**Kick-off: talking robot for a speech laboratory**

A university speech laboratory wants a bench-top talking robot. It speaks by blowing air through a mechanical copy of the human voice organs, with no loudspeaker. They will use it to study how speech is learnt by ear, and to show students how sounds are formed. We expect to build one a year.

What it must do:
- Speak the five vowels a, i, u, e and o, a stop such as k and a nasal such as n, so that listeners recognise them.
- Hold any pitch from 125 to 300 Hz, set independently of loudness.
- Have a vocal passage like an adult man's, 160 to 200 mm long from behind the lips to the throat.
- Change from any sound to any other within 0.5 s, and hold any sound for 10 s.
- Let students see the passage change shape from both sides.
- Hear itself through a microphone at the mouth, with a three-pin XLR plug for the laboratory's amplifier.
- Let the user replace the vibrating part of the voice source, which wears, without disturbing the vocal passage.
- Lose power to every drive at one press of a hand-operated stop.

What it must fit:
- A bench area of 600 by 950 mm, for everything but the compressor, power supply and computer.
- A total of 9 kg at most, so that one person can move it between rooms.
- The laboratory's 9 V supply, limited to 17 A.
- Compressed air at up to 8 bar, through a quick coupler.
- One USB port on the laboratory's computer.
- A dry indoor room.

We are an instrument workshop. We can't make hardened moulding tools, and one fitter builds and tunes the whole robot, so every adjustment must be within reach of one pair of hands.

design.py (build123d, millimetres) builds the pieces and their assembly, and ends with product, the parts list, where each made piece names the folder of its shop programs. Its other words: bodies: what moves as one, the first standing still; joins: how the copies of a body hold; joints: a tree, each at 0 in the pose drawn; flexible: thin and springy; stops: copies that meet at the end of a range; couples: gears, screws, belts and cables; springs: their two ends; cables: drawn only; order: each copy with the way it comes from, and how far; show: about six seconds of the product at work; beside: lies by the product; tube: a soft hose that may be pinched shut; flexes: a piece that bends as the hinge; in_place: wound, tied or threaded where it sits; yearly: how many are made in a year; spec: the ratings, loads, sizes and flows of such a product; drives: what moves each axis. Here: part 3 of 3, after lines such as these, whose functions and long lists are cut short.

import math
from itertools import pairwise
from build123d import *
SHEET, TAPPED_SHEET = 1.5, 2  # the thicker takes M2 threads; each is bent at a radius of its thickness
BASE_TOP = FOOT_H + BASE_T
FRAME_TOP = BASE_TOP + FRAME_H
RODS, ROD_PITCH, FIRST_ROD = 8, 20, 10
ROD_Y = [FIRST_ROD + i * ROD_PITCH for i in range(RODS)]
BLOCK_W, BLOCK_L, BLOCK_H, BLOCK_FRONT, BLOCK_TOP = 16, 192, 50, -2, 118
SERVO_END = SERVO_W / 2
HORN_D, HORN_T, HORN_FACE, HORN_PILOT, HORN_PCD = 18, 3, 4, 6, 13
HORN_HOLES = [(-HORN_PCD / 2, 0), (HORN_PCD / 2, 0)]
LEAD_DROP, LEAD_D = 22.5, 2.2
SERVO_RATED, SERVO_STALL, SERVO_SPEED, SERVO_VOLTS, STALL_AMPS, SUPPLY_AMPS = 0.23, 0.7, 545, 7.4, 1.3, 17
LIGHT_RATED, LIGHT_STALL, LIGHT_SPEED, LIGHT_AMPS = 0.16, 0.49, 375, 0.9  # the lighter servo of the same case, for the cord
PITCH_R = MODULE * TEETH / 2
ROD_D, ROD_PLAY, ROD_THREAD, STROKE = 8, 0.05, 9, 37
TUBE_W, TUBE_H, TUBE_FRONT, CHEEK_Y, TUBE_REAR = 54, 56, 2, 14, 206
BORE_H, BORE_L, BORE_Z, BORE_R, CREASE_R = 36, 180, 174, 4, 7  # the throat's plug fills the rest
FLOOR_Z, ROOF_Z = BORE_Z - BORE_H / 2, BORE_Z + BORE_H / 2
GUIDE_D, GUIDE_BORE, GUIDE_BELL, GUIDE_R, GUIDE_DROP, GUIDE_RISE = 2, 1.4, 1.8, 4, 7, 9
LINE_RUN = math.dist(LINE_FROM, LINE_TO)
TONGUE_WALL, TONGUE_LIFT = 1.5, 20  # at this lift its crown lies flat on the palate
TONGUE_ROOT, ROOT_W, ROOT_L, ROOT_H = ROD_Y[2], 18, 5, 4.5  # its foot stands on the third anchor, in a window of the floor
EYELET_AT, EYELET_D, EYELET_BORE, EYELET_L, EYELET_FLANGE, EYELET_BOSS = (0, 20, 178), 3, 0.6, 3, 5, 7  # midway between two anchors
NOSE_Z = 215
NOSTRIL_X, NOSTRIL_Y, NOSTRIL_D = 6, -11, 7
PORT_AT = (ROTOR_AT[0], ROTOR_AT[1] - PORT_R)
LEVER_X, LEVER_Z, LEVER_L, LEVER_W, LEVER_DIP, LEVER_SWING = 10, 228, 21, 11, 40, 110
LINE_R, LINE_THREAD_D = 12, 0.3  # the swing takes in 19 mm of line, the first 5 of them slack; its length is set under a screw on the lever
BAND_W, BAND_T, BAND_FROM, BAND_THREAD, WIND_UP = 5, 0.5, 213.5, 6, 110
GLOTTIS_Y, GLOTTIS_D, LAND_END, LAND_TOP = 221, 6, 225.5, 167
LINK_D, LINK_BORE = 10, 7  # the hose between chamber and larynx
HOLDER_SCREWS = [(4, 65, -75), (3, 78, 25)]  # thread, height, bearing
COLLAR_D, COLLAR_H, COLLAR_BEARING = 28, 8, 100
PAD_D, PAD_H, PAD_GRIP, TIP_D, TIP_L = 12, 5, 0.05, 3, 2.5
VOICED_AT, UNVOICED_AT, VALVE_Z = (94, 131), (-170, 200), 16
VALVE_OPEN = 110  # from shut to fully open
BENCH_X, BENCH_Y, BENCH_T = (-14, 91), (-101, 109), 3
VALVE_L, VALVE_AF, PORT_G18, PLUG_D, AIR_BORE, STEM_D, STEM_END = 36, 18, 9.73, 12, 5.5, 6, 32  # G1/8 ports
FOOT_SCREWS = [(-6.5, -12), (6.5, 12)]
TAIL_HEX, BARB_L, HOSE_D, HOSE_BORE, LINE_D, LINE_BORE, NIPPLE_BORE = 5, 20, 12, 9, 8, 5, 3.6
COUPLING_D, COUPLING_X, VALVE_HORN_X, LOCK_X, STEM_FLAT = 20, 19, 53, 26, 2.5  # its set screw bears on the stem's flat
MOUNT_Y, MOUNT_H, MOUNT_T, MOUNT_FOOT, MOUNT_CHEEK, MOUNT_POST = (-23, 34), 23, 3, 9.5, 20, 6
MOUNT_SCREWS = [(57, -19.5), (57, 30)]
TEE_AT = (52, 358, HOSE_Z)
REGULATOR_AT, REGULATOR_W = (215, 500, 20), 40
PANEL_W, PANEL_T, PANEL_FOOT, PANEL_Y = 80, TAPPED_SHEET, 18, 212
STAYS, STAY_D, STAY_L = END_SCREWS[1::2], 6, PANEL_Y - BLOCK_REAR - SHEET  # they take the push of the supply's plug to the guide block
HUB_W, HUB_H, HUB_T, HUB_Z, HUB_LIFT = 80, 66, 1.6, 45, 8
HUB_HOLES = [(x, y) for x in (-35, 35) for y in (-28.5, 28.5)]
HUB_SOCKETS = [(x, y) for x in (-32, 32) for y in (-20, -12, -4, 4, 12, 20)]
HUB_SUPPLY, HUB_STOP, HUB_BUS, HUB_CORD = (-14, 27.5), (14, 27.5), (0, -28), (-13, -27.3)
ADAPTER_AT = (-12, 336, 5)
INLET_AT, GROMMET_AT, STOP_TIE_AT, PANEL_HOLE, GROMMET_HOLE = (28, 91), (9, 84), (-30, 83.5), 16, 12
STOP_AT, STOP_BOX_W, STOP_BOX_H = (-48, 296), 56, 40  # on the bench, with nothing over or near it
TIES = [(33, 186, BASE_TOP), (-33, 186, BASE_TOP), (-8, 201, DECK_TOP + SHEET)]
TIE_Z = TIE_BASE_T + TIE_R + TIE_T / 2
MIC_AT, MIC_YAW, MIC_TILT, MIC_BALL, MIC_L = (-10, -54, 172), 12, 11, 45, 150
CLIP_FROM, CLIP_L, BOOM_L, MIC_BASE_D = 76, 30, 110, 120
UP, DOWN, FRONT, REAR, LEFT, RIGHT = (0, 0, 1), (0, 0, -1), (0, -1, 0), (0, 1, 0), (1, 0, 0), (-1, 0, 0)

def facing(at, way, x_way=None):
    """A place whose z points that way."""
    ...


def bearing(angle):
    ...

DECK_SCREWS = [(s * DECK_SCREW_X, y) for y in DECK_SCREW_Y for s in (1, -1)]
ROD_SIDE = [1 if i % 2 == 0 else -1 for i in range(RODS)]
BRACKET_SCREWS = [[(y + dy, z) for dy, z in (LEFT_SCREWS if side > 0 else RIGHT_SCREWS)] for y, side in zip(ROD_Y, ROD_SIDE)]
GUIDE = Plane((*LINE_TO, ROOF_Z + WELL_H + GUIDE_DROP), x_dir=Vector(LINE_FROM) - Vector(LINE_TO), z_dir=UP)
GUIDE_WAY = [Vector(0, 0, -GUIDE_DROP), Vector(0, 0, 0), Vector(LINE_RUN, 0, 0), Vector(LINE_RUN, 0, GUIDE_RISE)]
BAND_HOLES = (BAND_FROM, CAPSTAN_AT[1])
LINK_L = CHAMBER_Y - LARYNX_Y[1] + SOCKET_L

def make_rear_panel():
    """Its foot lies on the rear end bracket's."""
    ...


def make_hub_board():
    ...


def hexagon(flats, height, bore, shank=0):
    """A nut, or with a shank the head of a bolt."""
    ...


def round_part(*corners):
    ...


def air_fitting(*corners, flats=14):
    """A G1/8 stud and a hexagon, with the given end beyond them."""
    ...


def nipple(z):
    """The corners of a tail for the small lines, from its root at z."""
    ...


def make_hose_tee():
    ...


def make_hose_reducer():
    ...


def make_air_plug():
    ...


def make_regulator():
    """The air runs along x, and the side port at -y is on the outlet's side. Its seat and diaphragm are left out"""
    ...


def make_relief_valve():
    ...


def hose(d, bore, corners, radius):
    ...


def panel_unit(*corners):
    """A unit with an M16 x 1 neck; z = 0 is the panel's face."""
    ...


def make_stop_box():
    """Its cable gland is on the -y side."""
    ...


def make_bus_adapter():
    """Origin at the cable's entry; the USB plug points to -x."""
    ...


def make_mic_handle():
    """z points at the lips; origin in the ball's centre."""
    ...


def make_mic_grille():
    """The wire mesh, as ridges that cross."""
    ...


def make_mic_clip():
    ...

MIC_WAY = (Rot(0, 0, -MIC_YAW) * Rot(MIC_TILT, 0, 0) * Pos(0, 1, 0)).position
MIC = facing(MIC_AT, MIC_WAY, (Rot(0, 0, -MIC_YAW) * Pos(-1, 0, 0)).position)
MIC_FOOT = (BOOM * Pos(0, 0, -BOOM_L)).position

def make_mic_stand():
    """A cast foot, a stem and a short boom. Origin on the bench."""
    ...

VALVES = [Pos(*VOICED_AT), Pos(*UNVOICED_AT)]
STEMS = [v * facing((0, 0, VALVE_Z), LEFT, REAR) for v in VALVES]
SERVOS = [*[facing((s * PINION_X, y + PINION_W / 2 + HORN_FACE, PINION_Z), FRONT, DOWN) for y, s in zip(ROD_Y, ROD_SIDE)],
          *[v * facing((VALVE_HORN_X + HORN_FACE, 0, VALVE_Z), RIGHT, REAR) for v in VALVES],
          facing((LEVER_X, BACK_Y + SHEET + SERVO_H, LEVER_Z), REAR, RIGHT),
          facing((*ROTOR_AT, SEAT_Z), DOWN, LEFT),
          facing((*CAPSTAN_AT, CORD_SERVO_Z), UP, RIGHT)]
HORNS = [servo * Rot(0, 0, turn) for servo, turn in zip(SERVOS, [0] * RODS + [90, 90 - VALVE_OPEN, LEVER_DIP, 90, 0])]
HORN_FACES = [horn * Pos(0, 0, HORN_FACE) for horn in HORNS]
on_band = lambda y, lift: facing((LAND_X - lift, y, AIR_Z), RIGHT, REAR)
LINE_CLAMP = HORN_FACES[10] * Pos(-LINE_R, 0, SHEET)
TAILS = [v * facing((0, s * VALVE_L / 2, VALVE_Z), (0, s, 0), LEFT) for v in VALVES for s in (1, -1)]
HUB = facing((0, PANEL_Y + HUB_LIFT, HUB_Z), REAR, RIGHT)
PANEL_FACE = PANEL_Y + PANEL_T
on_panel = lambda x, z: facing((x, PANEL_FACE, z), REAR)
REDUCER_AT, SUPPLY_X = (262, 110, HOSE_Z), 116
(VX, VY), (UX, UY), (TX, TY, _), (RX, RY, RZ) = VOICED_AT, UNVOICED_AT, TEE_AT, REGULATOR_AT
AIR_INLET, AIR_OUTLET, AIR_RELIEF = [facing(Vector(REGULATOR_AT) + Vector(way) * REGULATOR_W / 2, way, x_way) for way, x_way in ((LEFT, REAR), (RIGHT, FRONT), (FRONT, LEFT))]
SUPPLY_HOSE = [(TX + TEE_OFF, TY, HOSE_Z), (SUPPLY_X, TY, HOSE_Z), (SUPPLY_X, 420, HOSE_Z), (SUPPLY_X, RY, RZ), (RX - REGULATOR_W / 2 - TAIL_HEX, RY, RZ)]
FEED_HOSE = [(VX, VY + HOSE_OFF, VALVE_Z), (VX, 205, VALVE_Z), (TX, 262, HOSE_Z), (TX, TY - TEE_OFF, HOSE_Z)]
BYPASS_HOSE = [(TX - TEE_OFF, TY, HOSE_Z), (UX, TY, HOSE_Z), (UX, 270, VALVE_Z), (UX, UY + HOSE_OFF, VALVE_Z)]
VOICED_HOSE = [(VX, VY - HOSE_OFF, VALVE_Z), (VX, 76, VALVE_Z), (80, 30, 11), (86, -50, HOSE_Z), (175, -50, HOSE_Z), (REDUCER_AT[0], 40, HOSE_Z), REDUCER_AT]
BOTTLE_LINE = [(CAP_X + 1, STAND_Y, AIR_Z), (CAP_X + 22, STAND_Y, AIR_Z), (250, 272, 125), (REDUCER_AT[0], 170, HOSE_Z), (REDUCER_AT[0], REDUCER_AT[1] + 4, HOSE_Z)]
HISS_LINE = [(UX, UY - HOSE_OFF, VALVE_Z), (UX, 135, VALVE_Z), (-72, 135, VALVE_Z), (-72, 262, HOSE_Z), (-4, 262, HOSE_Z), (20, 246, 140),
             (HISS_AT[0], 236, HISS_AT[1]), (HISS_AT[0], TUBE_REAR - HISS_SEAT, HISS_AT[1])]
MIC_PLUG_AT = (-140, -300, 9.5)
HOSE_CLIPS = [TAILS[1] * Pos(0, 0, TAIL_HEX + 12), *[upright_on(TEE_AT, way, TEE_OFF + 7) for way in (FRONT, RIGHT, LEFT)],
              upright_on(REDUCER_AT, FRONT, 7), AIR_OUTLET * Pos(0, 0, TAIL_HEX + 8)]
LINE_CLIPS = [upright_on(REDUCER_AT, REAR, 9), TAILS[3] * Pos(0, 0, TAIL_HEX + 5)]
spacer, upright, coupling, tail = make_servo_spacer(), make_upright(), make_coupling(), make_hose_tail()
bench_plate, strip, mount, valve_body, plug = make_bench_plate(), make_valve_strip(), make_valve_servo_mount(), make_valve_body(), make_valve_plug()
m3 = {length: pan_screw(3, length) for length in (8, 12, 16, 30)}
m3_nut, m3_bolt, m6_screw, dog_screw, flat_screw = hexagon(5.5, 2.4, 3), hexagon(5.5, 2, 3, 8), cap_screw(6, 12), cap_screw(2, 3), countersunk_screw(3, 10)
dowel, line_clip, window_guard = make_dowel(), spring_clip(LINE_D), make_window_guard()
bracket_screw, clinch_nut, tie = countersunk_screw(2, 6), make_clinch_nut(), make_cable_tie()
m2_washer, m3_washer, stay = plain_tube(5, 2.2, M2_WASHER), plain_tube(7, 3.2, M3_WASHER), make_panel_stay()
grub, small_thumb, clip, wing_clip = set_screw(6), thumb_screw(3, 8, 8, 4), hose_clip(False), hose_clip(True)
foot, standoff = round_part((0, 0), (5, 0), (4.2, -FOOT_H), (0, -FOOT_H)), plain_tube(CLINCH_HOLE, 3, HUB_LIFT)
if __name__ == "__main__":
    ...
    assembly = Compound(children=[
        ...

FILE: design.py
        *[v * facing((x, y, 0), DOWN) * flat_screw for v in VALVES for x, y in MOUNT_SCREWS],  # Mount screw
        *[v * Pos(x, y, BENCH_T + MOUNT_T) * m3_nut for v in VALVES for x, y in MOUNT_SCREWS],  # Mount nut
        *[v * Pos(0, 0, VALVE_Z) * valve_body for v in VALVES],  # Valve body
        *[v * facing((x, y, 0), DOWN) * flat_screw for v in VALVES for x, y in FOOT_SCREWS],  # Valve foot screw
        *[place * Rot(0, 0, turn) * plug for place, turn in zip(STEMS, (0, VALVE_OPEN))],  # Valve plug
        *[place * coupling for place in HORN_FACES[8:10]],  # Coupling
        *[place * facing((0, -STEM_FLAT - 6, VALVE_HORN_X - LOCK_X), FRONT) * grub for place in HORN_FACES[8:10]],  # Coupling screw
        *[place * tail for place in (*TAILS[:3], AIR_OUTLET)],  # Hose tail
        TAILS[3] * air_fitting(*nipple(TAIL_HEX), (AIR_BORE / 2, 0)),  # Bypass fitting-1
        *[TAILS[k] * Pos(0, 0, TAIL_HEX + 8) * Rot(0, 0, 180) * wing_clip for k in (0, 2)],  # Wing clip
        *[place * clip for place in HOSE_CLIPS],  # Hose clip
        *[place * line_clip for place in LINE_CLIPS],  # Line clip
        Pos(TEE_AT) * make_hose_tee(),  # Hose tee-1
        facing(REDUCER_AT, REAR) * make_hose_reducer(),  # Hose reducer-1
        Pos(REGULATOR_AT) * make_regulator(),  # Pressure regulator-1
        AIR_RELIEF * make_relief_valve(),  # Relief valve-1
        AIR_INLET * make_air_plug(),  # Air plug-1
        Pos() * hose(HOSE_D, HOSE_BORE, SUPPLY_HOSE, 40),  # Supply hose-1
        Pos() * hose(HOSE_D, HOSE_BORE, FEED_HOSE, 40),  # Feed hose-1
        Pos() * hose(HOSE_D, HOSE_BORE, BYPASS_HOSE, 40),  # Bypass hose-1
        Pos() * hose(HOSE_D, HOSE_BORE, VOICED_HOSE, 40),  # Voiced hose-1
        Pos() * hose(LINE_D, LINE_BORE, BOTTLE_LINE, 24),  # Bottle line-1
        Pos() * hose(LINE_D, LINE_BORE, HISS_LINE, 20),  # Unvoiced line-1
        Pos(0, 0, BASE_TOP + SHEET) * make_rear_panel(),  # Rear panel-1
        *[facing((x, PANEL_Y, z), FRONT) * stay for x, z in STAYS],  # Panel stay
        *[on_panel(x, z) * m3[30] for x, z in STAYS],  # Stay screw
        *[place * tie for place in (*map(Pos, TIES), facing((STOP_TIE_AT[0], PANEL_FACE, STOP_TIE_AT[1]), REAR, UP))],  # Cable tie
        *[HUB * Pos(x, y, -HUB_LIFT) * standoff for x, y in HUB_HOLES],  # Hub standoff
        HUB * make_hub_board(),  # Hub board-1
        *[HUB * Pos(x, y, HUB_T) * m3[8] for x, y in HUB_HOLES],  # Hub screw
        Pos(*STOP_AT) * make_stop_box(),  # Stop box-1
        Pos(*STOP_AT, STOP_BOX_H) * round_part((0, 0), (14, 0), (14, 6), (9, 6), (9, 16), (18, 19), (18, 24), (11, 28), (0, 29)),  # Stop button-1
        on_panel(*INLET_AT) * panel_unit((0, 1), (6.5, 1), (6.5, 7), (8, 7), (8, 2), (10, 2)),  # Supply socket-1
        on_panel(*INLET_AT) * Pos(0, 0, -PANEL_T - 3) * hexagon(19, 3, PANEL_HOLE),  # Panel nut-1
        on_panel(*GROMMET_AT) * round_part((4.5, 2), (7.5, 2), (7.5, 0), (6, 0), (6, -PANEL_T), (7.5, -PANEL_T), (7.5, -4), (4.5, -4)),  # Grommet-1
        Pos(ADAPTER_AT) * make_bus_adapter(),  # Bus adapter-1
        MIC * make_mic_handle(),  # Microphone-1
        MIC * make_mic_grille(),  # Microphone grille-1
        MIC * round_part((22.5, -2), (23.2, -1.5), (23.2, 1.5), (22.5, 2)),  # Grille ring-1
        MIC * Pos(0, 0, -CLIP_FROM) * make_mic_clip(),  # Microphone clip-1
        Pos(MIC_FOOT.X, MIC_FOOT.Y) * Rot(0, 0, -MIC_YAW) * make_mic_stand(),  # Microphone stand-1
        facing(MIC_PLUG_AT, RIGHT) * round_part((0, 0), (4, 0), (6, 14), (9.5, 18), (9.5, 48), (7.9, 48), (7.9, 62), (0, 62)),  # Microphone plug-1
    ])


# ---------------------------------------------------------------- Product

def copies(name, first, last=None):
    return [f"{name}-{k}" for k in range(first, (last or first) + 1)]


def nth(name, k, each):
    """The k-th set of so many copies."""
    return copies(name, (k - 1) * each + 1, k * each)


def thread(d, start, end, male=False, pitch=None):
    return {"male": male, "d": d, "pitch": pitch or {2: 0.4, 3: 0.5, 4: 0.7, 5: 0.8, 6: 1}[d], "from": list(start), "to": list(end)}


def made(name, material, finish, **more):
    return {name: {"folder": name.lower().replace(" ", "_"), "material": material, "finish": finish, **more}}


def thumb(d, length):
    return {"bought": f"knurled thumbscrew M{d}x{length}", "finish": "stainless steel", "material": "stainless steel 304", "threads": [thread(d, (0, 0, 0), (0, 0, -length), True)]}


def put(names, way=UP, travel=40):
    return {"put": [names] if isinstance(names, str) else list(names), "from": list(way), "travel": travel}


def first(name):
    return {"put": [name]}


def laid(name):
    """A hose is pushed on at both ends and laid by hand"""
    return {"put": [name], "in_place": "threaded"}


def cut_length(corners):
    return 10 * round(sum(math.dist(a, b) for a, b in pairwise(corners)) / 10)


def group(name, steps, way, travel):
    return [{"group": name, "steps": steps}, put("@" + name, way, travel)]


STEEL, ALU, POM, BRIGHT, BLACK = "stainless steel 304", "aluminium 6061-T6", "acetal (POM)", "stainless steel", "black paint"
ANODISED, DARK = "#1c1c1e anodised", "#565b59 paint"
SERVO = "command-type servo RS301CR, RS-485, 7.4 V, 1.3 A at stall, with round horn"
LIGHT_SERVO = "command-type servo RS302CD, RS-485, 7.4 V, 0.9 A at stall, with round horn"
STOP = "latching stop button in a bench box, normally closed, 12 V 20 A"
VALVE, BUFFER, MICROPHONE, MIC_STAND = "brass plug valve G1/8, 6 mm stem with flat", "PET bottle 200 ml with 28 mm cap, drilled", "dynamic hand microphone 600 ohm", "desk microphone stand with clip"
G18 = lambda start, end, male=False: thread(PORT_G18, start, end, male, 0.907)
STUD, NECK = [G18((0, 0, 0), (0, 0, -7), True)], [thread(PANEL_HOLE, (0, 0, 0), (0, 0, -9), True, 1)]
braided = lambda way: {"bought": f"braided PVC air hose 9 x 12, {cut_length(way)} long", "material": "PVC", "finish": "#a9aa9c plastic", "flexible": True, "tube": HOSE_D}
TRAVEL = math.pi * PITCH_R / 180
AXES = range(1, RODS + 1)
TAB_SCREWS = [copies("Tab screw", 1 + sum(map(len, BRACKET_SCREWS[:i])), sum(map(len, BRACKET_SCREWS[:i + 1]))) for i in range(RODS)]
DECK_NUTS = copies("Deck nut", 1, len(DECK_SCREWS))
bracket_of = lambda k: f"{'Left' if k % 2 else 'Right'} servo bracket-{(k + 1) // 2}"
servo_of = lambda k: {12: ["Nasal servo case-1", "Servo horn-12"], 13: ["Cord servo case-1", "Cord servo horn-1"]}.get(k, [f"Servo case-{k}", f"Servo horn-{k}"])
HORN_THREADS = [thread(2, (x, y, HORN_FACE), (x, y, HORN_FACE - HORN_T)) for x, y in HORN_HOLES]
rod_parts = lambda k: [f"Rack rod-{k}", f"Rod screw-{k}", f"Rod head-{k}", f"Anchor-{k}", *nth("Head screw", k, 2)]
drive = lambda joint, k: {"joint": joint, "by": servo_of(k), "rated": SERVO_RATED, "peak": SERVO_STALL, "speed": SERVO_SPEED}
hinge = lambda name, place, axis, span: {"name": name, "type": "hinge", "on": "frame", "moves": name, "at": list(place.position), "axis": list(axis), "range": span}


def valve_set(k):
    axis = 8 + k
    return [first(f"Bench plate-{k}"), put(f"Valve strip-{k}"), put([f"Valve body-{k}", f"Valve plug-{k}"]), put(nth("Valve foot screw", k, 2), DOWN),
            *group(f"valve drive {k}", [first(f"Valve servo mount-{k}"), put(servo_of(axis), RIGHT), put(nth("Lug screw", axis, 4), RIGHT),
                                        put(f"Coupling-{k}", RIGHT), put(nth("Horn screw", axis, 2), RIGHT)], LEFT, 60),
            put(nth("Mount nut", k, 2), RIGHT, 12), put(nth("Mount screw", k, 2), DOWN), put(f"Coupling screw-{k}", (HORNS[axis - 1] * Pos(FRONT)).position - HORNS[axis - 1].position, 15)]


def rod_drive(k):
    return [*group(f"rod drive {k}", [first(bracket_of(k)), put(servo_of(k), FRONT), put(nth("Lug screw", k, 4), FRONT),
                                      put(f"Pinion-{k}", FRONT), put(nth("Horn screw", k, 2), FRONT)], (ROD_SIDE[k - 1], 0, 0), 70),
            put(TAB_SCREWS[k - 1], (ROD_SIDE[k - 1], 0, 0))]


def lead(k, *way):
    """The four cores from a servo's case to its socket on the hub; the last number of each point spreads them."""
    start, out = [(SERVOS[k - 1] * Pos(-SERVO_END - step, 0, -LEAD_DROP)).position for step in (0, 1)]
    if k in SOCKET_OF:
        side, z = SOCKET_OF[k]
        x, way = side * HUB_SOCKETS[-1][0], [*way, *[((side * 44, PANEL_Y - 5, z - 3), (0, 1, 0.2), 0.6)] * (k <= 10), ((side * 43.5, PANEL_Y + 14, z), REAR, 0.6),
                                             ((side * 37, PANEL_Y + 23, z), (-side, 0, 0), 0.6)]
    else:
        side, x, z = -1, -HUB_CORD[0], HUB_Z + HUB_CORD[1]
    return [wire(*[(Vector(at) + Vector(shift) * spread, to) for at, to, spread in [(start, out - start, 0.4), *way]], ((x + side * pin, PANEL_Y + 17, z), FRONT), d=1.2, finish=f"{colour} plastic")
            for colour, shift, pin in CORES]


def tied(k, y=None):
    """The place of a lead in its tie, or in the bundle that runs up to it."""
    side = SOCKET_OF[k][0]
    (x, tie_y, z), place = TIES[2 if k > 10 else side < 0], bearing(90 - 90 * side if k > 10 else 72 * ((k - 1) // 2)) * 2.1
    return (x + place.X, y or tie_y, z + TIE_Z + place.Y), REAR, 0.6


def wire(*way, d=2.4, finish="red plastic"):
    return {"d": d, "finish": finish, "through": [["frame", list(at), list(to)] for at, to in way]}

CORES = [("#e4e0d6", (1, -1, 1), 3.75), ("#b5a98f", (-1, 1, 1), 1.25), ("#7a2f24", (1, 1, -1), -1.25), ("#2a2a2a", (-1, -1, -1), -3.75)]  # A, B, rail, ground
SOCKET_OF = {k: (side, HUB_Z + y) for side, row in ((1, (9, 7, 5, 3, 1, 11)), (-1, (10, 8, 6, 4, 2, 12))) for k, (_, y) in zip(row, HUB_SOCKETS)}
TERMINAL_Y, TERMINAL_Z, PIN_Y = PANEL_Y + HUB_LIFT + HUB_T + 4, HUB_Z + HUB_H / 2 - 1, PANEL_FACE - 20
LINE_END = LINE_CLAMP.position + (1, LINE_THREAD_D / 2, -2.3)  # at the rim of the washer that clamps it
in_guide = lambda at, way: ["frame", list(GUIDE.from_local_coords(at)), list(GUIDE.from_local_coords(way) - GUIDE.origin)]
STOP_TIE = (STOP_TIE_AT[0], PANEL_FACE + TIE_Z)
WRAP = [((VX + 96, VY - 8, 6), (0.7, 1, 0)), ((245, 215, 2.5), (0.2, 1, 0)), ((225, 400, 2.5), (-1, 0.6, 0)), ((130, 380, 2.5), (-0.7, -1, 0))]
TURN_IN = lambda s: [((s * 44, 206, 11), FRONT, 0.6), ((s * 47, 182, 14), FRONT, 0.6), ((s * 40, 172, 17), (-s, 0, 0), 0.6)]  # a bench lead turns back through the tie
MIC_TAIL = (MIC * Pos(0, 0, 17 - MIC_L)).position
# Air comes from a separate compressor. The regulator is set to about 0.03 bar and the relief valve opens at 0.06, under the 0.09 at which a shut tube swells; the lines bear 0.2
LUNG_BAR, AIR_IN, MOUTH = 0.2, list((AIR_INLET * Pos(0, 0, 20)).position), [0, TUBE_FRONT - 12, BORE_Z + 2]
# Lifts of the rods. Neighbours are kept within 12 mm of each other, and two share a closure, so that none pushes more than 15 N. The lips shut at 27, the bore at 36.
# From 10 mm on, as for i and m, the first three rods press the tongue flat under the palate; these sounds leave it its shape
SOUNDS = {"a": (0, 0, 2, 14, 18, 22, 24, 24), "o": (4, 2, 2, 8, 19, 28, 33, 24), "u": (11, 11, 9, 19, 13, 13, 6, 7),
          "k": (2, 2, 2, 13, 25, STROKE, STROKE, 25), "n": (12, 6, 0, 0, 0, 2, 4, 2)}
shape = lambda sound: {f"pinion {k}": int(lift / TRAVEL) for k, lift in zip(AXES, SOUNDS[sound])}

product = {
    "name": "Talking robot with a mechanical vocal tract",
    "yearly": 1,
    "pieces": {
        **{k: v for name in ("Base plate", "Left side frame", "Right side frame", "End bracket", "Left servo bracket", "Right servo bracket", "Deck plate", "Nose plate",
                             "Tongue lever", "Rear panel", "Anchor")
           for k, v in made(name, STEEL, BRIGHT).items()},
        **{k: v for name in ("Nasal portal", "Servo strap", "Tongue bracket") for k, v in made(name, STEEL, DARK).items()},
        **made("Guide block", POM, "#7fa593 plastic"),
        **made("Rack rod", "stainless steel 303", "blackened steel"),
        **made("Rod head", ALU, "aluminium"),
        **made("Pinion", POM, "black plastic"),
        **made("Vocal tube", "silicone", "#bd7b72 rubber", tube=TUBE_W),
        **made("Tongue", "silicone", "#94552f rubber"),
        **made("Throat plug", ALU, "aluminium"),
        **made("Line guide", "brass C260", "brass"),
        **made("Teeth", "resin", "#e8dcc4 plastic"),
        **made("Nose", "resin", "#e0ae86 paint"),
        **made("Plinth", "resin", "#8d8f86 plastic"),
        **made("Nasal valve body", POM, "black plastic"),
        **made("Nasal rotor", "brass C360", "brass"),
        **made("Nose gasket", "foam", "black rubber"),
        **made("Servo spacer", "brass C360", "brass"),
        **made("Panel stay", "brass C360", "brass"),
        **{k: v for name in ("Cord body", "Larynx lid", "Cord chamber") for k, v in made(name, "acrylic", "clear").items()},
        **made("Window guard", "PC", "clear"),
        **made("Lid gasket", "silicone", "#dcd9d0 rubber"),
        **made("Cord band", "silicone", "#5a4630 rubber"),
        **made("Capstan", "stainless steel 303", BRIGHT),
        **made("Capstan hub", ALU, "aluminium"),
        **made("Sound pipe", "acrylic", "#d8d3a0 plastic"),
        **made("Stand base", "mild steel S235", "blackened steel"),
        **{k: v for name in ("Post holder", "Post collar", "Vee jaw", "Top bar", "Coupling") for k, v in made(name, ALU, ANODISED).items()},
        **made("Pressure pad", POM, "black plastic"),
        **made("Post", "stainless steel 303", BRIGHT),
        **made("Upright", "alloy steel 42CrMo4", "blackened steel"),
        **made("Bench plate", "aluminium 5052-H32", "aluminium"),
        **made("Valve strip", "aluminium 5052-H32", "aluminium"),
        **made("Valve servo mount", ALU, "aluminium"),
        **made("Hub board", "FR4", "green plastic"),
        **{name: {"bought": SERVO, "finish": "black plastic", "material": "PA6-GF30", "grams": 25} for name in ("Servo case", "Nasal servo case")},
        "Servo horn": {"bought": SERVO, "finish": "dark grey paint", "material": ALU, "grams": 3, "threads": HORN_THREADS},
        "Cord servo case": {"bought": LIGHT_SERVO, "finish": "black plastic", "material": "PA6-GF30", "grams": 18},
        "Cord servo horn": {"bought": LIGHT_SERVO, "finish": "dark grey paint", "material": ALU, "grams": 3, "threads": HORN_THREADS},
        # Screws that turn or shake with a servo go into their metal threads with threadlocker
        **{name: {"bought": size} for name, size in {
            "Foot": "FOOT 10x3", "Frame bolt": "ISO7045 M3x16", "Bracket bolt": "ISO7045 M3x12", "Base nut": "ISO4032 M3", "Block screw": "ISO7045 M3x8",
            "Tab screw": "ISO7045 M3x8", "Lug screw": "ISO7045 M2x4", "Horn screw": "ISO7045 M2x8", "Rod screw": "ISO10642 M3x10", "Head screw": "ISO4017 M3x8",
            "Tab dowel": "ISO2338 3x8", "Line screw": "ISO7045 M2x4", "Line washer": "ISO7089 M2",
            "Front deck screw": "ISO7045 M3x12", "Deck screw": "ISO7045 M3x8", "Guard screw": "ISO7045 M3x8",
            "Nasal valve screw": "ISO7045 M3x8", "Nasal valve washer": "ISO7089 M3", "Rotor screw": "ISO4762 M2x3", "Strap screw": "ISO7045 M2x4",
            "Lid screw": "ISO7045 M2x8", "Spacer screw": "ISO7045 M2x6", "Lever screw": "ISO7045 M2x4", "Band screw": "ISO7045 M2x6", "Band washer": "ISO7089 M2",
            "Capstan seal": "ORING 4x1", "Stand screw": "ISO4762 M6x12", "Mount screw": "ISO10642 M3x10", "Mount nut": "ISO4032 M3",
            "Valve foot screw": "ISO10642 M3x10", "Coupling screw": "ISO4026 M3x6", "Hub screw": "ISO7045 M3x8", "Stay screw": "ISO7045 M3x30"}.items()},
        # The self-clinching parts are of the hardened kind that is made for stainless sheet
        **{name: {"bought": size, "finish": BRIGHT, "material": "stainless steel 420"} for name, size in {
            "Deck nut": "CLINCH M3", "Guard nut": "CLINCH M3", "Deck standoff": "STANDOFF M3x8", "Hub standoff": "STANDOFF M3x8"}.items()},
        "Bracket screw": {"bought": "ISO10642 M2x6", "finish": DARK},  # touched in with the bracket's paint
        "Post thumbscrew": thumb(4, 8), "Small thumbscrew": thumb(3, 8), "Bar thumbscrew": thumb(4, 12),
        "Pressure screw": {**thumb(4, 16), "bought": "knurled thumbscrew M4x16 with dog point", "threads": [thread(4, (0, 0, 0), (0, 0, TIP_L - 16), True)]},
        "Bottle": {"bought": BUFFER, "finish": "clear", "material": "PET", "grams": 23},
        "Bottle cap": {"bought": BUFFER, "finish": "white plastic", "material": "PP", "grams": 3},
        "Cap nut": {"bought": "bulkhead nut G1/8", "finish": "brass", "material": "brass C360", "grams": 3, "threads": [G18((0, 0, 0), (0, 0, 4))]},
        "Pipe seal": {"bought": "epoxy potting resin", "finish": "#cfc9a0 plastic", "material": "resin", "grams": 21},
        "Cap fitting": {"bought": "push-in fitting G1/8 with face seal, for 8 mm tube", "finish": "#9dbb94 plastic", "material": POM, "grams": 6, "threads": STUD},
        "Bypass fitting": {"bought": "hose tail G1/8 x 5 with face seal", "finish": "brass", "material": "brass C360", "grams": 12, "threads": STUD},
        "Hose tail": {"bought": "hose tail G1/8 x 9 with face seal", "finish": "brass", "material": "brass C360", "grams": 14, "threads": STUD},
        "Valve body": {"bought": VALVE, "finish": "brass", "material": "brass CW617N", "grams": 95,
                       "threads": [*[G18((0, s * VALVE_L / 2, 0), (0, s * (VALVE_L / 2 - 8), 0)) for s in (1, -1)], *[thread(3, (x, y, -11), (x, y, -5)) for x, y in FOOT_SCREWS]]},
        "Valve plug": {"bought": VALVE, "finish": "brass", "material": "brass C360", "grams": 17},
        "Wing clip": {"bought": "worm-drive hose clip 10-16 with wing", "finish": BRIGHT, "material": STEEL, "grams": 8},
        "Hose clip": {"bought": "worm-drive hose clip 10-16", "finish": BRIGHT, "material": STEEL, "grams": 6},
        "Hose tee": {"bought": "barbed hose tee 9 mm", "finish": "#b5b5aa plastic", "material": POM, "grams": 4},
        "Hose reducer": {"bought": "barbed hose reducer 9 to 5 mm", "finish": "#b5b5aa plastic", "material": POM, "grams": 2},
        "Line clip": {"bought": "spring hose clip 8", "finish": BRIGHT, "material": "stainless spring steel 301", "grams": 1},
        "Cord hose clip": {"bought": "spring hose clip 10", "finish": BRIGHT, "material": "stainless spring steel 301", "grams": 1},
        "Cord hose": {"bought": f"rubber hose 7 x 10, {LINK_L} long", "material": "rubber NBR", "finish": "black rubber", "tube": LINK_D},
        "Air plug": {"bought": "air coupler plug G1/8 with face seal", "finish": "brass", "material": "brass C360", "grams": 18, "threads": STUD},
        "Pressure regulator": {"bought": "relieving precision regulator G1/8, 10 bar in, 0.01 to 0.2 bar out", "finish": "#8c9096 paint", "material": "aluminium A380", "grams": 140,
                               "threads": [G18(Vector(way) * REGULATOR_W / 2, Vector(way) * (REGULATOR_W / 2 - 8)) for way in (LEFT, RIGHT, FRONT)]},
        "Relief valve": {"bought": "relief valve G1/8 with face seal, opens at 0.06 bar", "finish": "brass", "material": "brass C360", "grams": 22, "threads": STUD},
        "Supply hose": braided(SUPPLY_HOSE), "Feed hose": braided(FEED_HOSE), "Bypass hose": braided(BYPASS_HOSE), "Voiced hose": braided(VOICED_HOSE),
        "Bottle line": {"bought": f"polyurethane air tube 5 x 8, {cut_length(BOTTLE_LINE)} long", "material": "TPU", "finish": "black rubber", "flexible": True, "tube": LINE_D},
        "Unvoiced line": {"bought": f"silicone tube 5 x 8, {cut_length(HISS_LINE)} long", "material": "silicone", "finish": "#c9c5bc rubber", "tube": LINE_D},
        "Stop box": {"bought": STOP, "finish": "yellow plastic", "material": "PC", "grams": 70},
        "Stop button": {"bought": STOP, "finish": "red plastic", "material": "PC", "grams": 25},
        "Supply socket": {"bought": "keyed panel socket 16 mm, 2 poles, 20 A", "finish": "chrome", "material": "zinc", "grams": 14, "threads": NECK},
        "Panel nut": {"bought": "panel nut M16x1", "finish": "chrome", "material": "brass C360", "grams": 3, "threads": [thread(PANEL_HOLE, (0, 0, 0), (0, 0, 3), pitch=1)]},
        "Line eyelet": {"bought": "flanged line guide eyelet 0.6 x 3", "finish": "brass", "material": "brass C360", "grams": 0.2},
        "Cable tie": {"bought": "self-adhesive tie base 12.5 with cable tie", "finish": "white plastic", "material": "PA6", "grams": 1},
        "Lead hook": {"bought": "self-adhesive cable hook 10 x 10", "finish": "black plastic", "material": "PA6", "grams": 0.3},
        "Bus adapter": {"bought": "USB to RS-485 adapter", "finish": "black plastic", "material": "ABS", "grams": 14},
        "Grommet": {"bought": "rubber grommet for a 12 mm hole", "finish": "black rubber", "material": "rubber", "grams": 1},
        "Microphone": {"bought": MICROPHONE, "finish": "#b4b6bb paint", "material": "zinc", "grams": 170},
        "Microphone grille": {"bought": MICROPHONE, "finish": "steel", "material": STEEL, "grams": 55},
        "Grille ring": {"bought": MICROPHONE, "finish": "#b4b6bb paint", "material": STEEL, "grams": 3},
        "Microphone clip": {"bought": MIC_STAND, "finish": "black plastic", "material": "PA6", "grams": 14},
        "Microphone stand": {"bought": MIC_STAND, "finish": BLACK, "material": "cast iron", "grams": 850},
        "Microphone plug": {"bought": "XLR plug, 3 poles", "finish": "black plastic", "material": "zinc", "grams": 30},
    },
    "bodies": {
        "frame": ["Base plate-1"],
        **{f"pinion {k}": [f"Pinion-{k}", f"Servo horn-{k}", *nth("Horn screw", k, 2)] for k in AXES},
        **{f"rod {k}": rod_parts(k) for k in AXES},
        **{name: [f"Valve plug-{k}", f"Coupling-{k}", f"Coupling screw-{k}", f"Servo horn-{8 + k}", *nth("Horn screw", 8 + k, 2)]
           for k, name in ((1, "voiced air"), (2, "unvoiced air"))},
        "tongue lever": ["Tongue lever-1", "Servo horn-11", *copies("Lever screw", 1, 2), "Line screw-1", "Line washer-1"],
        "tongue": ["Tongue-1", "Line eyelet-1"],
        "nasal valve": ["Nasal rotor-1", "Servo horn-12", *copies("Rotor screw", 1, 2)],
        "cord": ["Capstan-1", "Capstan seal-1", "Capstan hub-1", "Cord servo horn-1", *nth("Horn screw", 11, 2), "Band screw-2", "Band washer-2"],
    },
    "joins": [
        *[[name, "Base plate-1", "glue"] for name in copies("Foot", 1, 4) + copies("Cable tie", 1, 2)], ["Cable tie-3", "Tongue bracket-1", "glue"], ["Cable tie-4", "Rear panel-1", "glue"],
        ["Lead hook-1", "Nasal portal-1", "glue"],  # all self-adhesive
        *[[name, sheet, "press"] for names, sheet in ((copies("Hub standoff", 1, 4), "Rear panel-1"), (copies("Deck standoff", 1, 3), "Deck plate-1"),
                                                      (DECK_NUTS[0::2] + nth("Guard nut", 1, 4), "Left side frame-1"), (DECK_NUTS[1::2] + nth("Guard nut", 2, 4), "Right side frame-1")) for name in names],  # self-clinching
        *[[name, "Vee jaw-1", "glue"] for name in copies("Upright", 1, 2)],  # with retaining compound
        *[[name, "Guide block-1", "press"] for name in copies("Tab dowel", 1, 2 * RODS)], ["Pressure pad-1", "Pressure screw-1", "press"],
        *[[name, "Vocal tube-1", "glue"] for name in ("Deck plate-1", "Throat plug-1")], ["Unvoiced line-1", "Throat plug-1", "glue"],
        ["Tongue-1", "Anchor-3", "glue"],  # all with neutral-curing silicone adhesive on primed metal
        ["Teeth-1", "Vocal tube-1", "press"], ["Vocal tube-1", "Line guide-1", "overmould"],
        ["Plinth-1", "Nose plate-1", "glue"], ["Nose-1", "Plinth-1", "glue"],
        ["Servo strap-1", "Nasal servo case-1", "clamp"], ["Line eyelet-1", "Tongue-1", "glue"],
        ["Cord hose-1", "Cord body-1", "glue"], ["Throat plug-1", "Cord body-1", "glue"],
        ["Sound pipe-1", "Cord chamber-1", "glue"], ["Pipe seal-1", "Sound pipe-1", "glue"], ["Pipe seal-1", "Bottle-1", "glue"],
        ["Bottle line-1", "Cap fitting-1", "press"],  # the fitting's collet bites on the tube
        *[join for tail, tube, clip in (
            ("Hose tail-1", "Feed hose-1", "Wing clip-1"), ("Hose tail-2", "Voiced hose-1", "Hose clip-1"), ("Hose tail-3", "Bypass hose-1", "Wing clip-2"),
            ("Hose tee-1", "Feed hose-1", "Hose clip-2"), ("Hose tee-1", "Bypass hose-1", "Hose clip-3"), ("Hose tee-1", "Supply hose-1", "Hose clip-4"),
            ("Hose reducer-1", "Voiced hose-1", "Hose clip-5"), ("Hose tail-4", "Supply hose-1", "Hose clip-6"), ("Hose reducer-1", "Bottle line-1", "Line clip-1"),
            ("Bypass fitting-1", "Unvoiced line-1", "Line clip-2"), ("Cord chamber-1", "Cord hose-1", "Cord hose clip-1"))
          for join in ([tube, tail, "press"], [clip, tube, "clamp"])],
        ["Microphone clip-1", "Microphone-1", "clamp"],
    ],
    "joints": [
        *[hinge(f"pinion {k}", SERVOS[k - 1], (0, ROD_SIDE[k - 1], 0), [0, STROKE / TRAVEL]) for k in AXES],
        *[{"name": f"rod {k}", "type": "slide", "on": "frame", "moves": f"rod {k}", "at": [0, y, BLOCK_TOP], "axis": list(UP), "range": [0, STROKE]} for k, y in zip(AXES, ROD_Y)],
        hinge("voiced air", STEMS[0], LEFT, [-VALVE_OPEN, 0]),
        hinge("unvoiced air", STEMS[1], RIGHT, [0, VALVE_OPEN]),
        hinge("tongue lever", SERVOS[10], FRONT, [0, LEVER_SWING]),
        # The tongue's foot is bonded on the anchor of rod 3; it rides up with that rod, and curls from its root. When it is lifted so, the lever first takes in as much slack
        # and still brings the crown to the palate; the slack is left out here
        {**hinge("tongue", Pos(0, TONGUE_ROOT, FLOOR_Z), RIGHT, [0, TONGUE_LIFT]), "on": "rod 3", "flexes": "Tongue-1"},
        hinge("nasal valve", SERVOS[11], DOWN, [0, 90]),
        hinge("cord", SERVOS[12], DOWN, [0, WIND_UP]),
    ],
    "springs": [{"copy": "Cord band-1", "from": ["frame", list(on_band(BAND_HOLES[0], BAND_T / 2).position)], "to": ["cord", list(on_band(BAND_HOLES[1], BAND_T / 2).position)]}],
    "stops": [{"joint": f"rod {k}", "at": 0, "between": [f"Rack rod-{k}", "Base plate-1"]} for k in AXES],
    "couples": [
        *[{"follows": f"rod {k}", "drive": f"pinion {k}", "ratio": TRAVEL, "between": [f"Rack rod-{k}", f"Pinion-{k}"]} for k in AXES],
        {"follows": "tongue", "drive": "tongue lever", "ratio": TONGUE_LIFT / LEVER_SWING, "cable": True},
    ],
    "drives": [*[drive(f"pinion {k}", k) for k in AXES], drive("voiced air", 9), drive("unvoiced air", 10), drive("tongue lever", 11), drive("nasal valve", 12),
               {**drive("cord", 13), "rated": LIGHT_RATED, "peak": LIGHT_STALL, "speed": LIGHT_SPEED}],
    # Supply: 9 V from a separate unit, limited to 17 A (all thirteen servos at stall take 16.5 A), by the panel socket to hub terminal J13; the stop button on J14 cuts all rails. These wires are 1.5 mm2.
    # Four rails of 7.4 V and 5 A, each from a converter behind a 5 A fuse, feed three servos apiece: 1.3 A each at stall, 3.9 A together; U2 has the cord's 0.9 A as well, 4.8 A.
    # U1: servos 1, 3 (rods) and 11 (tongue). U2: 5, 7 (rods), 9 (voiced air) and 13 (cord). U3: 2, 4 (rods) and 12 (nasal valve). U4: 6, 8 (rods) and 10 (unvoiced air).
    # Each servo holds its own driver and potentiometer and has no brake; its four-core lead (rail, ground, RS-485 A and B) ends in a keyed 3 A plug on J1 to J12 or, for the cord, J16, each with a 2 A fuse of its own.
    # The computer's USB adapter plugs into J15. The microphone is passive and has its own lead to the amplifier.
    "cables": [
        *[core for k, y, s in zip(AXES, ROD_Y, ROD_SIDE) for core in
          lead(k, ((s * 23, y + 28, 68), (s, -0.2, 0), 0.6), ((s * 31, y + 25, 40), DOWN, 0.6), *[tied(k, y + 46)] * (k < RODS), tied(k))],
        *lead(9, ((VX + 80, VY - 19, 17), (0, -1, 0.4), 0.6), ((VX + 85, VY - 22, 26), LEFT, 0.6), ((VX + 91, VY - 16, 15), (0.3, 0.5, -1), 0.6), *[(at, to, 0.6) for at, to in WRAP],
              ((95, 335, 2), (-1, -0.8, 0), 0.6), ((54, 300, 17), (-1, -0.8, 0), 0.6), ((44, 250, 14), FRONT, 0.6), *TURN_IN(1), tied(9)),
        wire(*WRAP, d=5, finish="#d5d3d6 plastic"),  # spiral wrap
        *lead(10, ((UX + 84, UY - 15, 17), (1, -0.3, 0.3), 0.6), ((UX + 94, UY - 2, 24), (0.4, 1, 0), 0.6), ((-58, 222, 14), LEFT, 0.6), *TURN_IN(-1), tied(10)),
        *lead(11, ((27, 179, 223), (0, 0.3, -1), 0.6), ((17, 185, 212), (-1, 0.3, 0), 0.6), ((1, 188, 213), (-1, 0.4, 0), 0.6), tied(11), ((13, 216, 204), (0.7, 0.2, -1), 0.8),
              ((27, 220, 160), (0.3, 0, -1), 3), ((38, 220, 120), (0.2, 0, -1), 3), ((45, 218, 80), DOWN, 0.8)),
        *lead(12, ((-24, 119, 242), UP, 0.6), ((-17, 122, 245), (1, 0.3, -0.2), 0.6), ((-4, 134, 243.5), REAR, 0.6), ((-25, 170, 246), (-0.3, 1, 0), 0.6), ((-28, 183, 228), DOWN, 0.6), ((-19, 187, 214), (1, 0.3, 0), 0.6), tied(12),
              ((-20, 215, 202), (-0.5, 0.2, -1), 0.8), ((-41, 218, 130), (-0.2, 0, -1), 2), ((-45, 218, 80), DOWN, 0.8)),
        *lead(13, ((9, 235, 90), (0.3, 1, -0.5), 0.6), ((13, 241, 70), DOWN, 0.6), ((13, 240, 28), DOWN, 0.6)),
        *[wire(((x + dx, PIN_Y, z), FRONT), ((x + dx, PIN_Y - 8, z - 9), DOWN), ((0.8 * x + dx, PIN_Y + 2, z - 17 + dx / 2), (-x, 20, 0)),
               ((GROMMET_AT[0], PANEL_Y - 3, GROMMET_AT[1] + dx / 2), REAR),
               ((GROMMET_AT[0], PANEL_FACE + 3, GROMMET_AT[1] + dx / 2), REAR), ((dx - HUB_SUPPLY[0], TERMINAL_Y, TERMINAL_Z), DOWN), finish=finish)
          for x, z in [INLET_AT] for dx, finish in ((-2.54, "red plastic"), (2.54, "black plastic"))],
        *[wire(((dx - HUB_STOP[0], TERMINAL_Y, TERMINAL_Z), UP), ((*STOP_TIE, STOP_TIE_AT[1] + dx / 2), RIGHT), ((-41 - dx / 2, 238, 70), (0, 0.6, -1)),
               *[((STOP_AT[0] - dx / 2, STOP_AT[1] - STOP_BOX_W / 2 + step, STOP_BOX_H / 2), REAR) for step in (-9, 7)]) for dx in (-2.54, 2.54)],
        {"d": LINE_THREAD_D, "finish": "white plastic", "through": [  # limp braided line, which the tongue's weight draws back; a dab of grease in the guide's upper mouth keeps the air in
            ["tongue lever", list(LINE_END), [0.4, 0.2, -1]],
            in_guide(GUIDE_WAY[-1], DOWN), in_guide((LINE_RUN, 0, GUIDE_R), DOWN), in_guide((LINE_RUN - GUIDE_R, 0, 0), RIGHT),
            in_guide((GUIDE_R, 0, 0), RIGHT), in_guide((0, 0, -GUIDE_R), DOWN), in_guide(GUIDE_WAY[0], DOWN),
            ["tongue", list(Vector(EYELET_AT) + (0, 0, EYELET_L)), [0, -0.4, -1]], ["tongue", list(EYELET_AT), list(DOWN)]]},
        wire(((0, PANEL_Y + 17, HUB_Z + HUB_BUS[1]), REAR), ((6, 285, 3), REAR), (ADAPTER_AT, RIGHT), d=4, finish="grey plastic"),
        wire((MIC_TAIL, -MIC_WAY), ((-75, -250, 60), (-0.2, -0.3, -1)), ((-105, -298, 9.5), RIGHT), (MIC_PLUG_AT, RIGHT), d=5, finish="black rubber"),
    ],
    "order": [
        first("Base plate-1"), put(copies("Foot", 1, 4), DOWN), put(copies("Cable tie", 1, 2)),
        # The rods go into their guides one by one, and the tract is screwed to their heads from below while nothing is in the driver's way
        *group("guide", [first("Guide block-1"), *[put([name for k in AXES[side::2] for name in nth("Tab dowel", k, 2)], way, 10) for side, way in enumerate((LEFT, RIGHT))],
                         put("End bracket-1", FRONT), put(copies("Block screw", 1, 4), FRONT), put("End bracket-2", REAR), put(copies("Block screw", 5, 6), REAR),
                         *[step for k in AXES for step in group(f"rod {k}", [first(f"Rack rod-{k}"), put(f"Rod head-{k}"), put(f"Rod screw-{k}")], UP, 120)],
                         *group("tract", [{"put": [*copies("Anchor", 1, RODS), "Line guide-1"]}, {"put": ["Vocal tube-1"], "in_place": "poured"},
                                          {"put": ["Teeth-1"], "path": [[0, 0, -18], [0, 220, 0]]},
                                          {"group": "tongue", "steps": [first("Tongue-1"), put("Line eyelet-1", DOWN, 30)]}, {"put": ["@tongue"], "path": [[0, 0, 3], [0, 220, 0]]}, put("Throat plug-1", REAR),
                                          *group("deck", [first("Deck plate-1"), put(copies("Deck standoff", 1, 3), DOWN)], UP, 40)], UP, 20),
                         put(copies("Head screw", 1, 2 * RODS), DOWN, 20)], UP, 40),
        *group("panel", [first("Rear panel-1"), put(copies("Hub standoff", 1, 4), FRONT), put(["Grommet-1", "Cable tie-4"], REAR),
                         put("Hub board-1", REAR), put(copies("Hub screw", 1, 4), REAR), put("Supply socket-1", REAR), put("Panel nut-1", FRONT)], REAR, 60),
        put(copies("Bracket bolt", 1, 4), DOWN), put(copies("Base nut", 5, 8), UP, 12), put(copies("Panel stay", 1, 2), UP, 20), put(copies("Stay screw", 1, 2), REAR),
        *[step for k in AXES for step in rod_drive(k)],
        *group("left side", [first("Left side frame-1"), put(DECK_NUTS[0::2], DOWN, 10), put(nth("Guard nut", 1, 4), RIGHT, 10)], LEFT, 60),
        *group("right side", [first("Right side frame-1"), put(DECK_NUTS[1::2], DOWN, 10), put(nth("Guard nut", 2, 4), LEFT, 10)], RIGHT, 60),
        put(copies("Frame bolt", 1, 4), DOWN), put(copies("Base nut", 1, 4), UP, 16),
        put("Window guard-1", LEFT), put(nth("Guard screw", 1, 4), LEFT), put("Window guard-2", RIGHT), put(nth("Guard screw", 2, 4), RIGHT),
        put("Nose plate-1"), put([*copies("Front deck screw", 1, 2), *copies("Deck screw", 1, 2)]),
        put("Nasal rotor-1"), put("Nasal valve body-1"), put(copies("Nasal valve washer", 1, 3)), put(copies("Nasal valve screw", 1, 3)), put("Nose gasket-1"),
        *group("nasal drive", [{"put": servo_of(12)}, put(copies("Rotor screw", 1, 2), DOWN)], UP, 60),
        put("Nasal portal-1"), put(copies("Deck screw", 3, 4)), put("Servo strap-1", FRONT), put(copies("Strap screw", 1, 4), FRONT), put("Lead hook-1", REAR, 15),
        *group("tongue drive", [first("Tongue bracket-1"), put(copies("Servo spacer", 1, 4), REAR), put(copies("Bracket screw", 1, 4), FRONT),
                                put(servo_of(11), REAR), put(copies("Spacer screw", 1, 4), REAR), put("Cable tie-3", REAR),
                                put("Tongue lever-1", REAR), put(copies("Lever screw", 1, 2), REAR), put("Line washer-1", REAR), put("Line screw-1", REAR)], UP, 60),
        put(copies("Deck screw", 5, 6)),
        put("Plinth-1"), put("Nose-1"),
        *group("cord drive", [{"put": servo_of(13)}, put("Capstan hub-1"), put(nth("Horn screw", 11, 2))], UP, 28), put(nth("Lug screw", 11, 4), UP, 20),
        *group("larynx", [first("Cord body-1"), put("Cord hose-1", REAR), *group("capstan", [first("Capstan-1"), put("Capstan seal-1")], DOWN, 25),
                          put("Cord band-1", RIGHT), put(copies("Band washer", 1, 2), RIGHT), put(copies("Band screw", 1, 2), RIGHT),
                          put("Lid gasket-1", RIGHT), put("Larynx lid-1", RIGHT), put(copies("Lid screw", 1, 4), RIGHT)], REAR, 50),
        put("Cord hose clip-1", REAR, 15),
        *group("stand", [first("Stand base-1"), put("Post holder-1"), put("Stand screw-1", DOWN),
                         *group("jaw", [first("Post-1"), put("Vee jaw-1"), put("Stand screw-2"), put("Post collar-1", DOWN, 90),
                                        put("Small thumbscrew-2", bearing(COLLAR_BEARING)), put(copies("Upright", 1, 2))], UP, 70),
                         *[put(name, bearing(b)) for name, (_, _, b) in zip(("Post thumbscrew-1", "Small thumbscrew-1"), HOLDER_SCREWS)],
                         *group("buffer", [first("Bottle-1"), put("Sound pipe-1", RIGHT, 60), {"put": ["Pipe seal-1"], "in_place": "poured"}, put("Cord chamber-1", RIGHT),
                                           *group("cap", [first("Bottle cap-1"), put("Cap fitting-1", LEFT), put("Cap nut-1", RIGHT)], LEFT, 40)], UP, 120),
                         *group("bar", [first("Top bar-1"), put("Pressure screw-1"), put("Pressure pad-1", DOWN)], UP, 60), put("Bar thumbscrew-1", FRONT)], REAR, 30),
        *group("voiced valve", [*valve_set(1), put("Hose tail-1", REAR), put("Hose tail-2", FRONT)], UP, 40),
        *group("unvoiced valve", [*valve_set(2), put("Hose tail-3", REAR), put("Bypass fitting-1", FRONT)], UP, 40),
        *group("air inlet", [first("Pressure regulator-1"), put("Air plug-1", LEFT), put("Hose tail-4", RIGHT), put("Relief valve-1", FRONT)], UP, 40),
        put(copies("Wing clip", 1, 2), REAR, 25), put(["Hose clip-1", "Line clip-2"], FRONT, 25), put("Hose clip-6", RIGHT, 25),
        laid("Feed hose-1"), put("Hose clip-2", REAR, 15), put("Hose tee-1", REAR), put("Hose clip-3", RIGHT, 20), put("Hose clip-4", LEFT, 20), laid("Bypass hose-1"), laid("Supply hose-1"),
        laid("Voiced hose-1"), put("Hose clip-5", REAR, 15), put("Hose reducer-1", REAR), put("Line clip-1", REAR, 20), laid("Bottle line-1"), laid("Unvoiced line-1"),
        *group("microphone", [{"put": ["Microphone stand-1", "Microphone clip-1"]}, put(["Microphone-1", "Microphone grille-1", "Grille ring-1"], MIC_WAY, 70)], FRONT, 40),
        put(["Microphone plug-1", "Bus adapter-1"]), put(["Stop box-1", "Stop button-1"]),
    ],
    "beside": ["Bus adapter-1"],
    "show": [
        {"move": {**shape("a"), "voiced air": -10, "cord": 15}, "seconds": 0.9},
        {"move": {**shape("o"), "voiced air": -30, "cord": 55}, "seconds": 0.8},
        {"move": {**shape("u"), "voiced air": -15, "cord": 100}, "seconds": 0.8},
        {"move": {**shape("k"), "voiced air": -VALVE_OPEN, "unvoiced air": VALVE_OPEN}, "seconds": 0.9},
        {"move": {**shape("a"), "voiced air": -10, "unvoiced air": 0, "cord": 40}, "seconds": 0.8},
        {"move": {**shape("n"), "nasal valve": 90, "tongue lever": LEVER_SWING}, "seconds": 0.9},
        {"move": {**shape("a"), "nasal valve": 0, "tongue lever": 0}, "seconds": 0.8},
        {"move": {**{f"pinion {k}": 0 for k in AXES}, "voiced air": 0, "cord": 0}, "seconds": 0.7},
    ],
    "spec": {
        "grams": 6600,
        "volts": 9,
        "work": [{"drive": "pinion 5", "by": "motor", "out": "rod 5", "travel": STROKE, "newtons": 12, "rated": 1000 * SERVO_RATED},  # a vowel, held
                 {"drive": "pinion 6", "by": "motor", "out": "rod 6", "travel": STROKE, "newtons": 15, "rated": 1000 * SERVO_RATED}],  # a closure, held
        "flows": [
            {"of": "air", "bar": LUNG_BAR, "in": AIR_IN, "out": MOUTH, "open": {"voiced air": 0}, "shut": {"voiced air": -VALVE_OPEN}, "bore": (GLOTTIS_D - BAND_W) / 2},
            {"of": "air", "bar": LUNG_BAR, "in": AIR_IN, "out": MOUTH, "open": {"voiced air": -VALVE_OPEN, "unvoiced air": VALVE_OPEN},
             "shut": {"voiced air": -VALVE_OPEN, "unvoiced air": 0}, "bore": 3.5},
            {"of": "air", "bar": LUNG_BAR, "in": [*PORT_AT, FRAME_TOP - 3], "out": [NOSTRIL_X, NOSTRIL_Y, NOSE_Z + 3], "open": {"nasal valve": 90}, "shut": {"nasal valve": 0}, "bore": 3.5},
        ],
    },
}
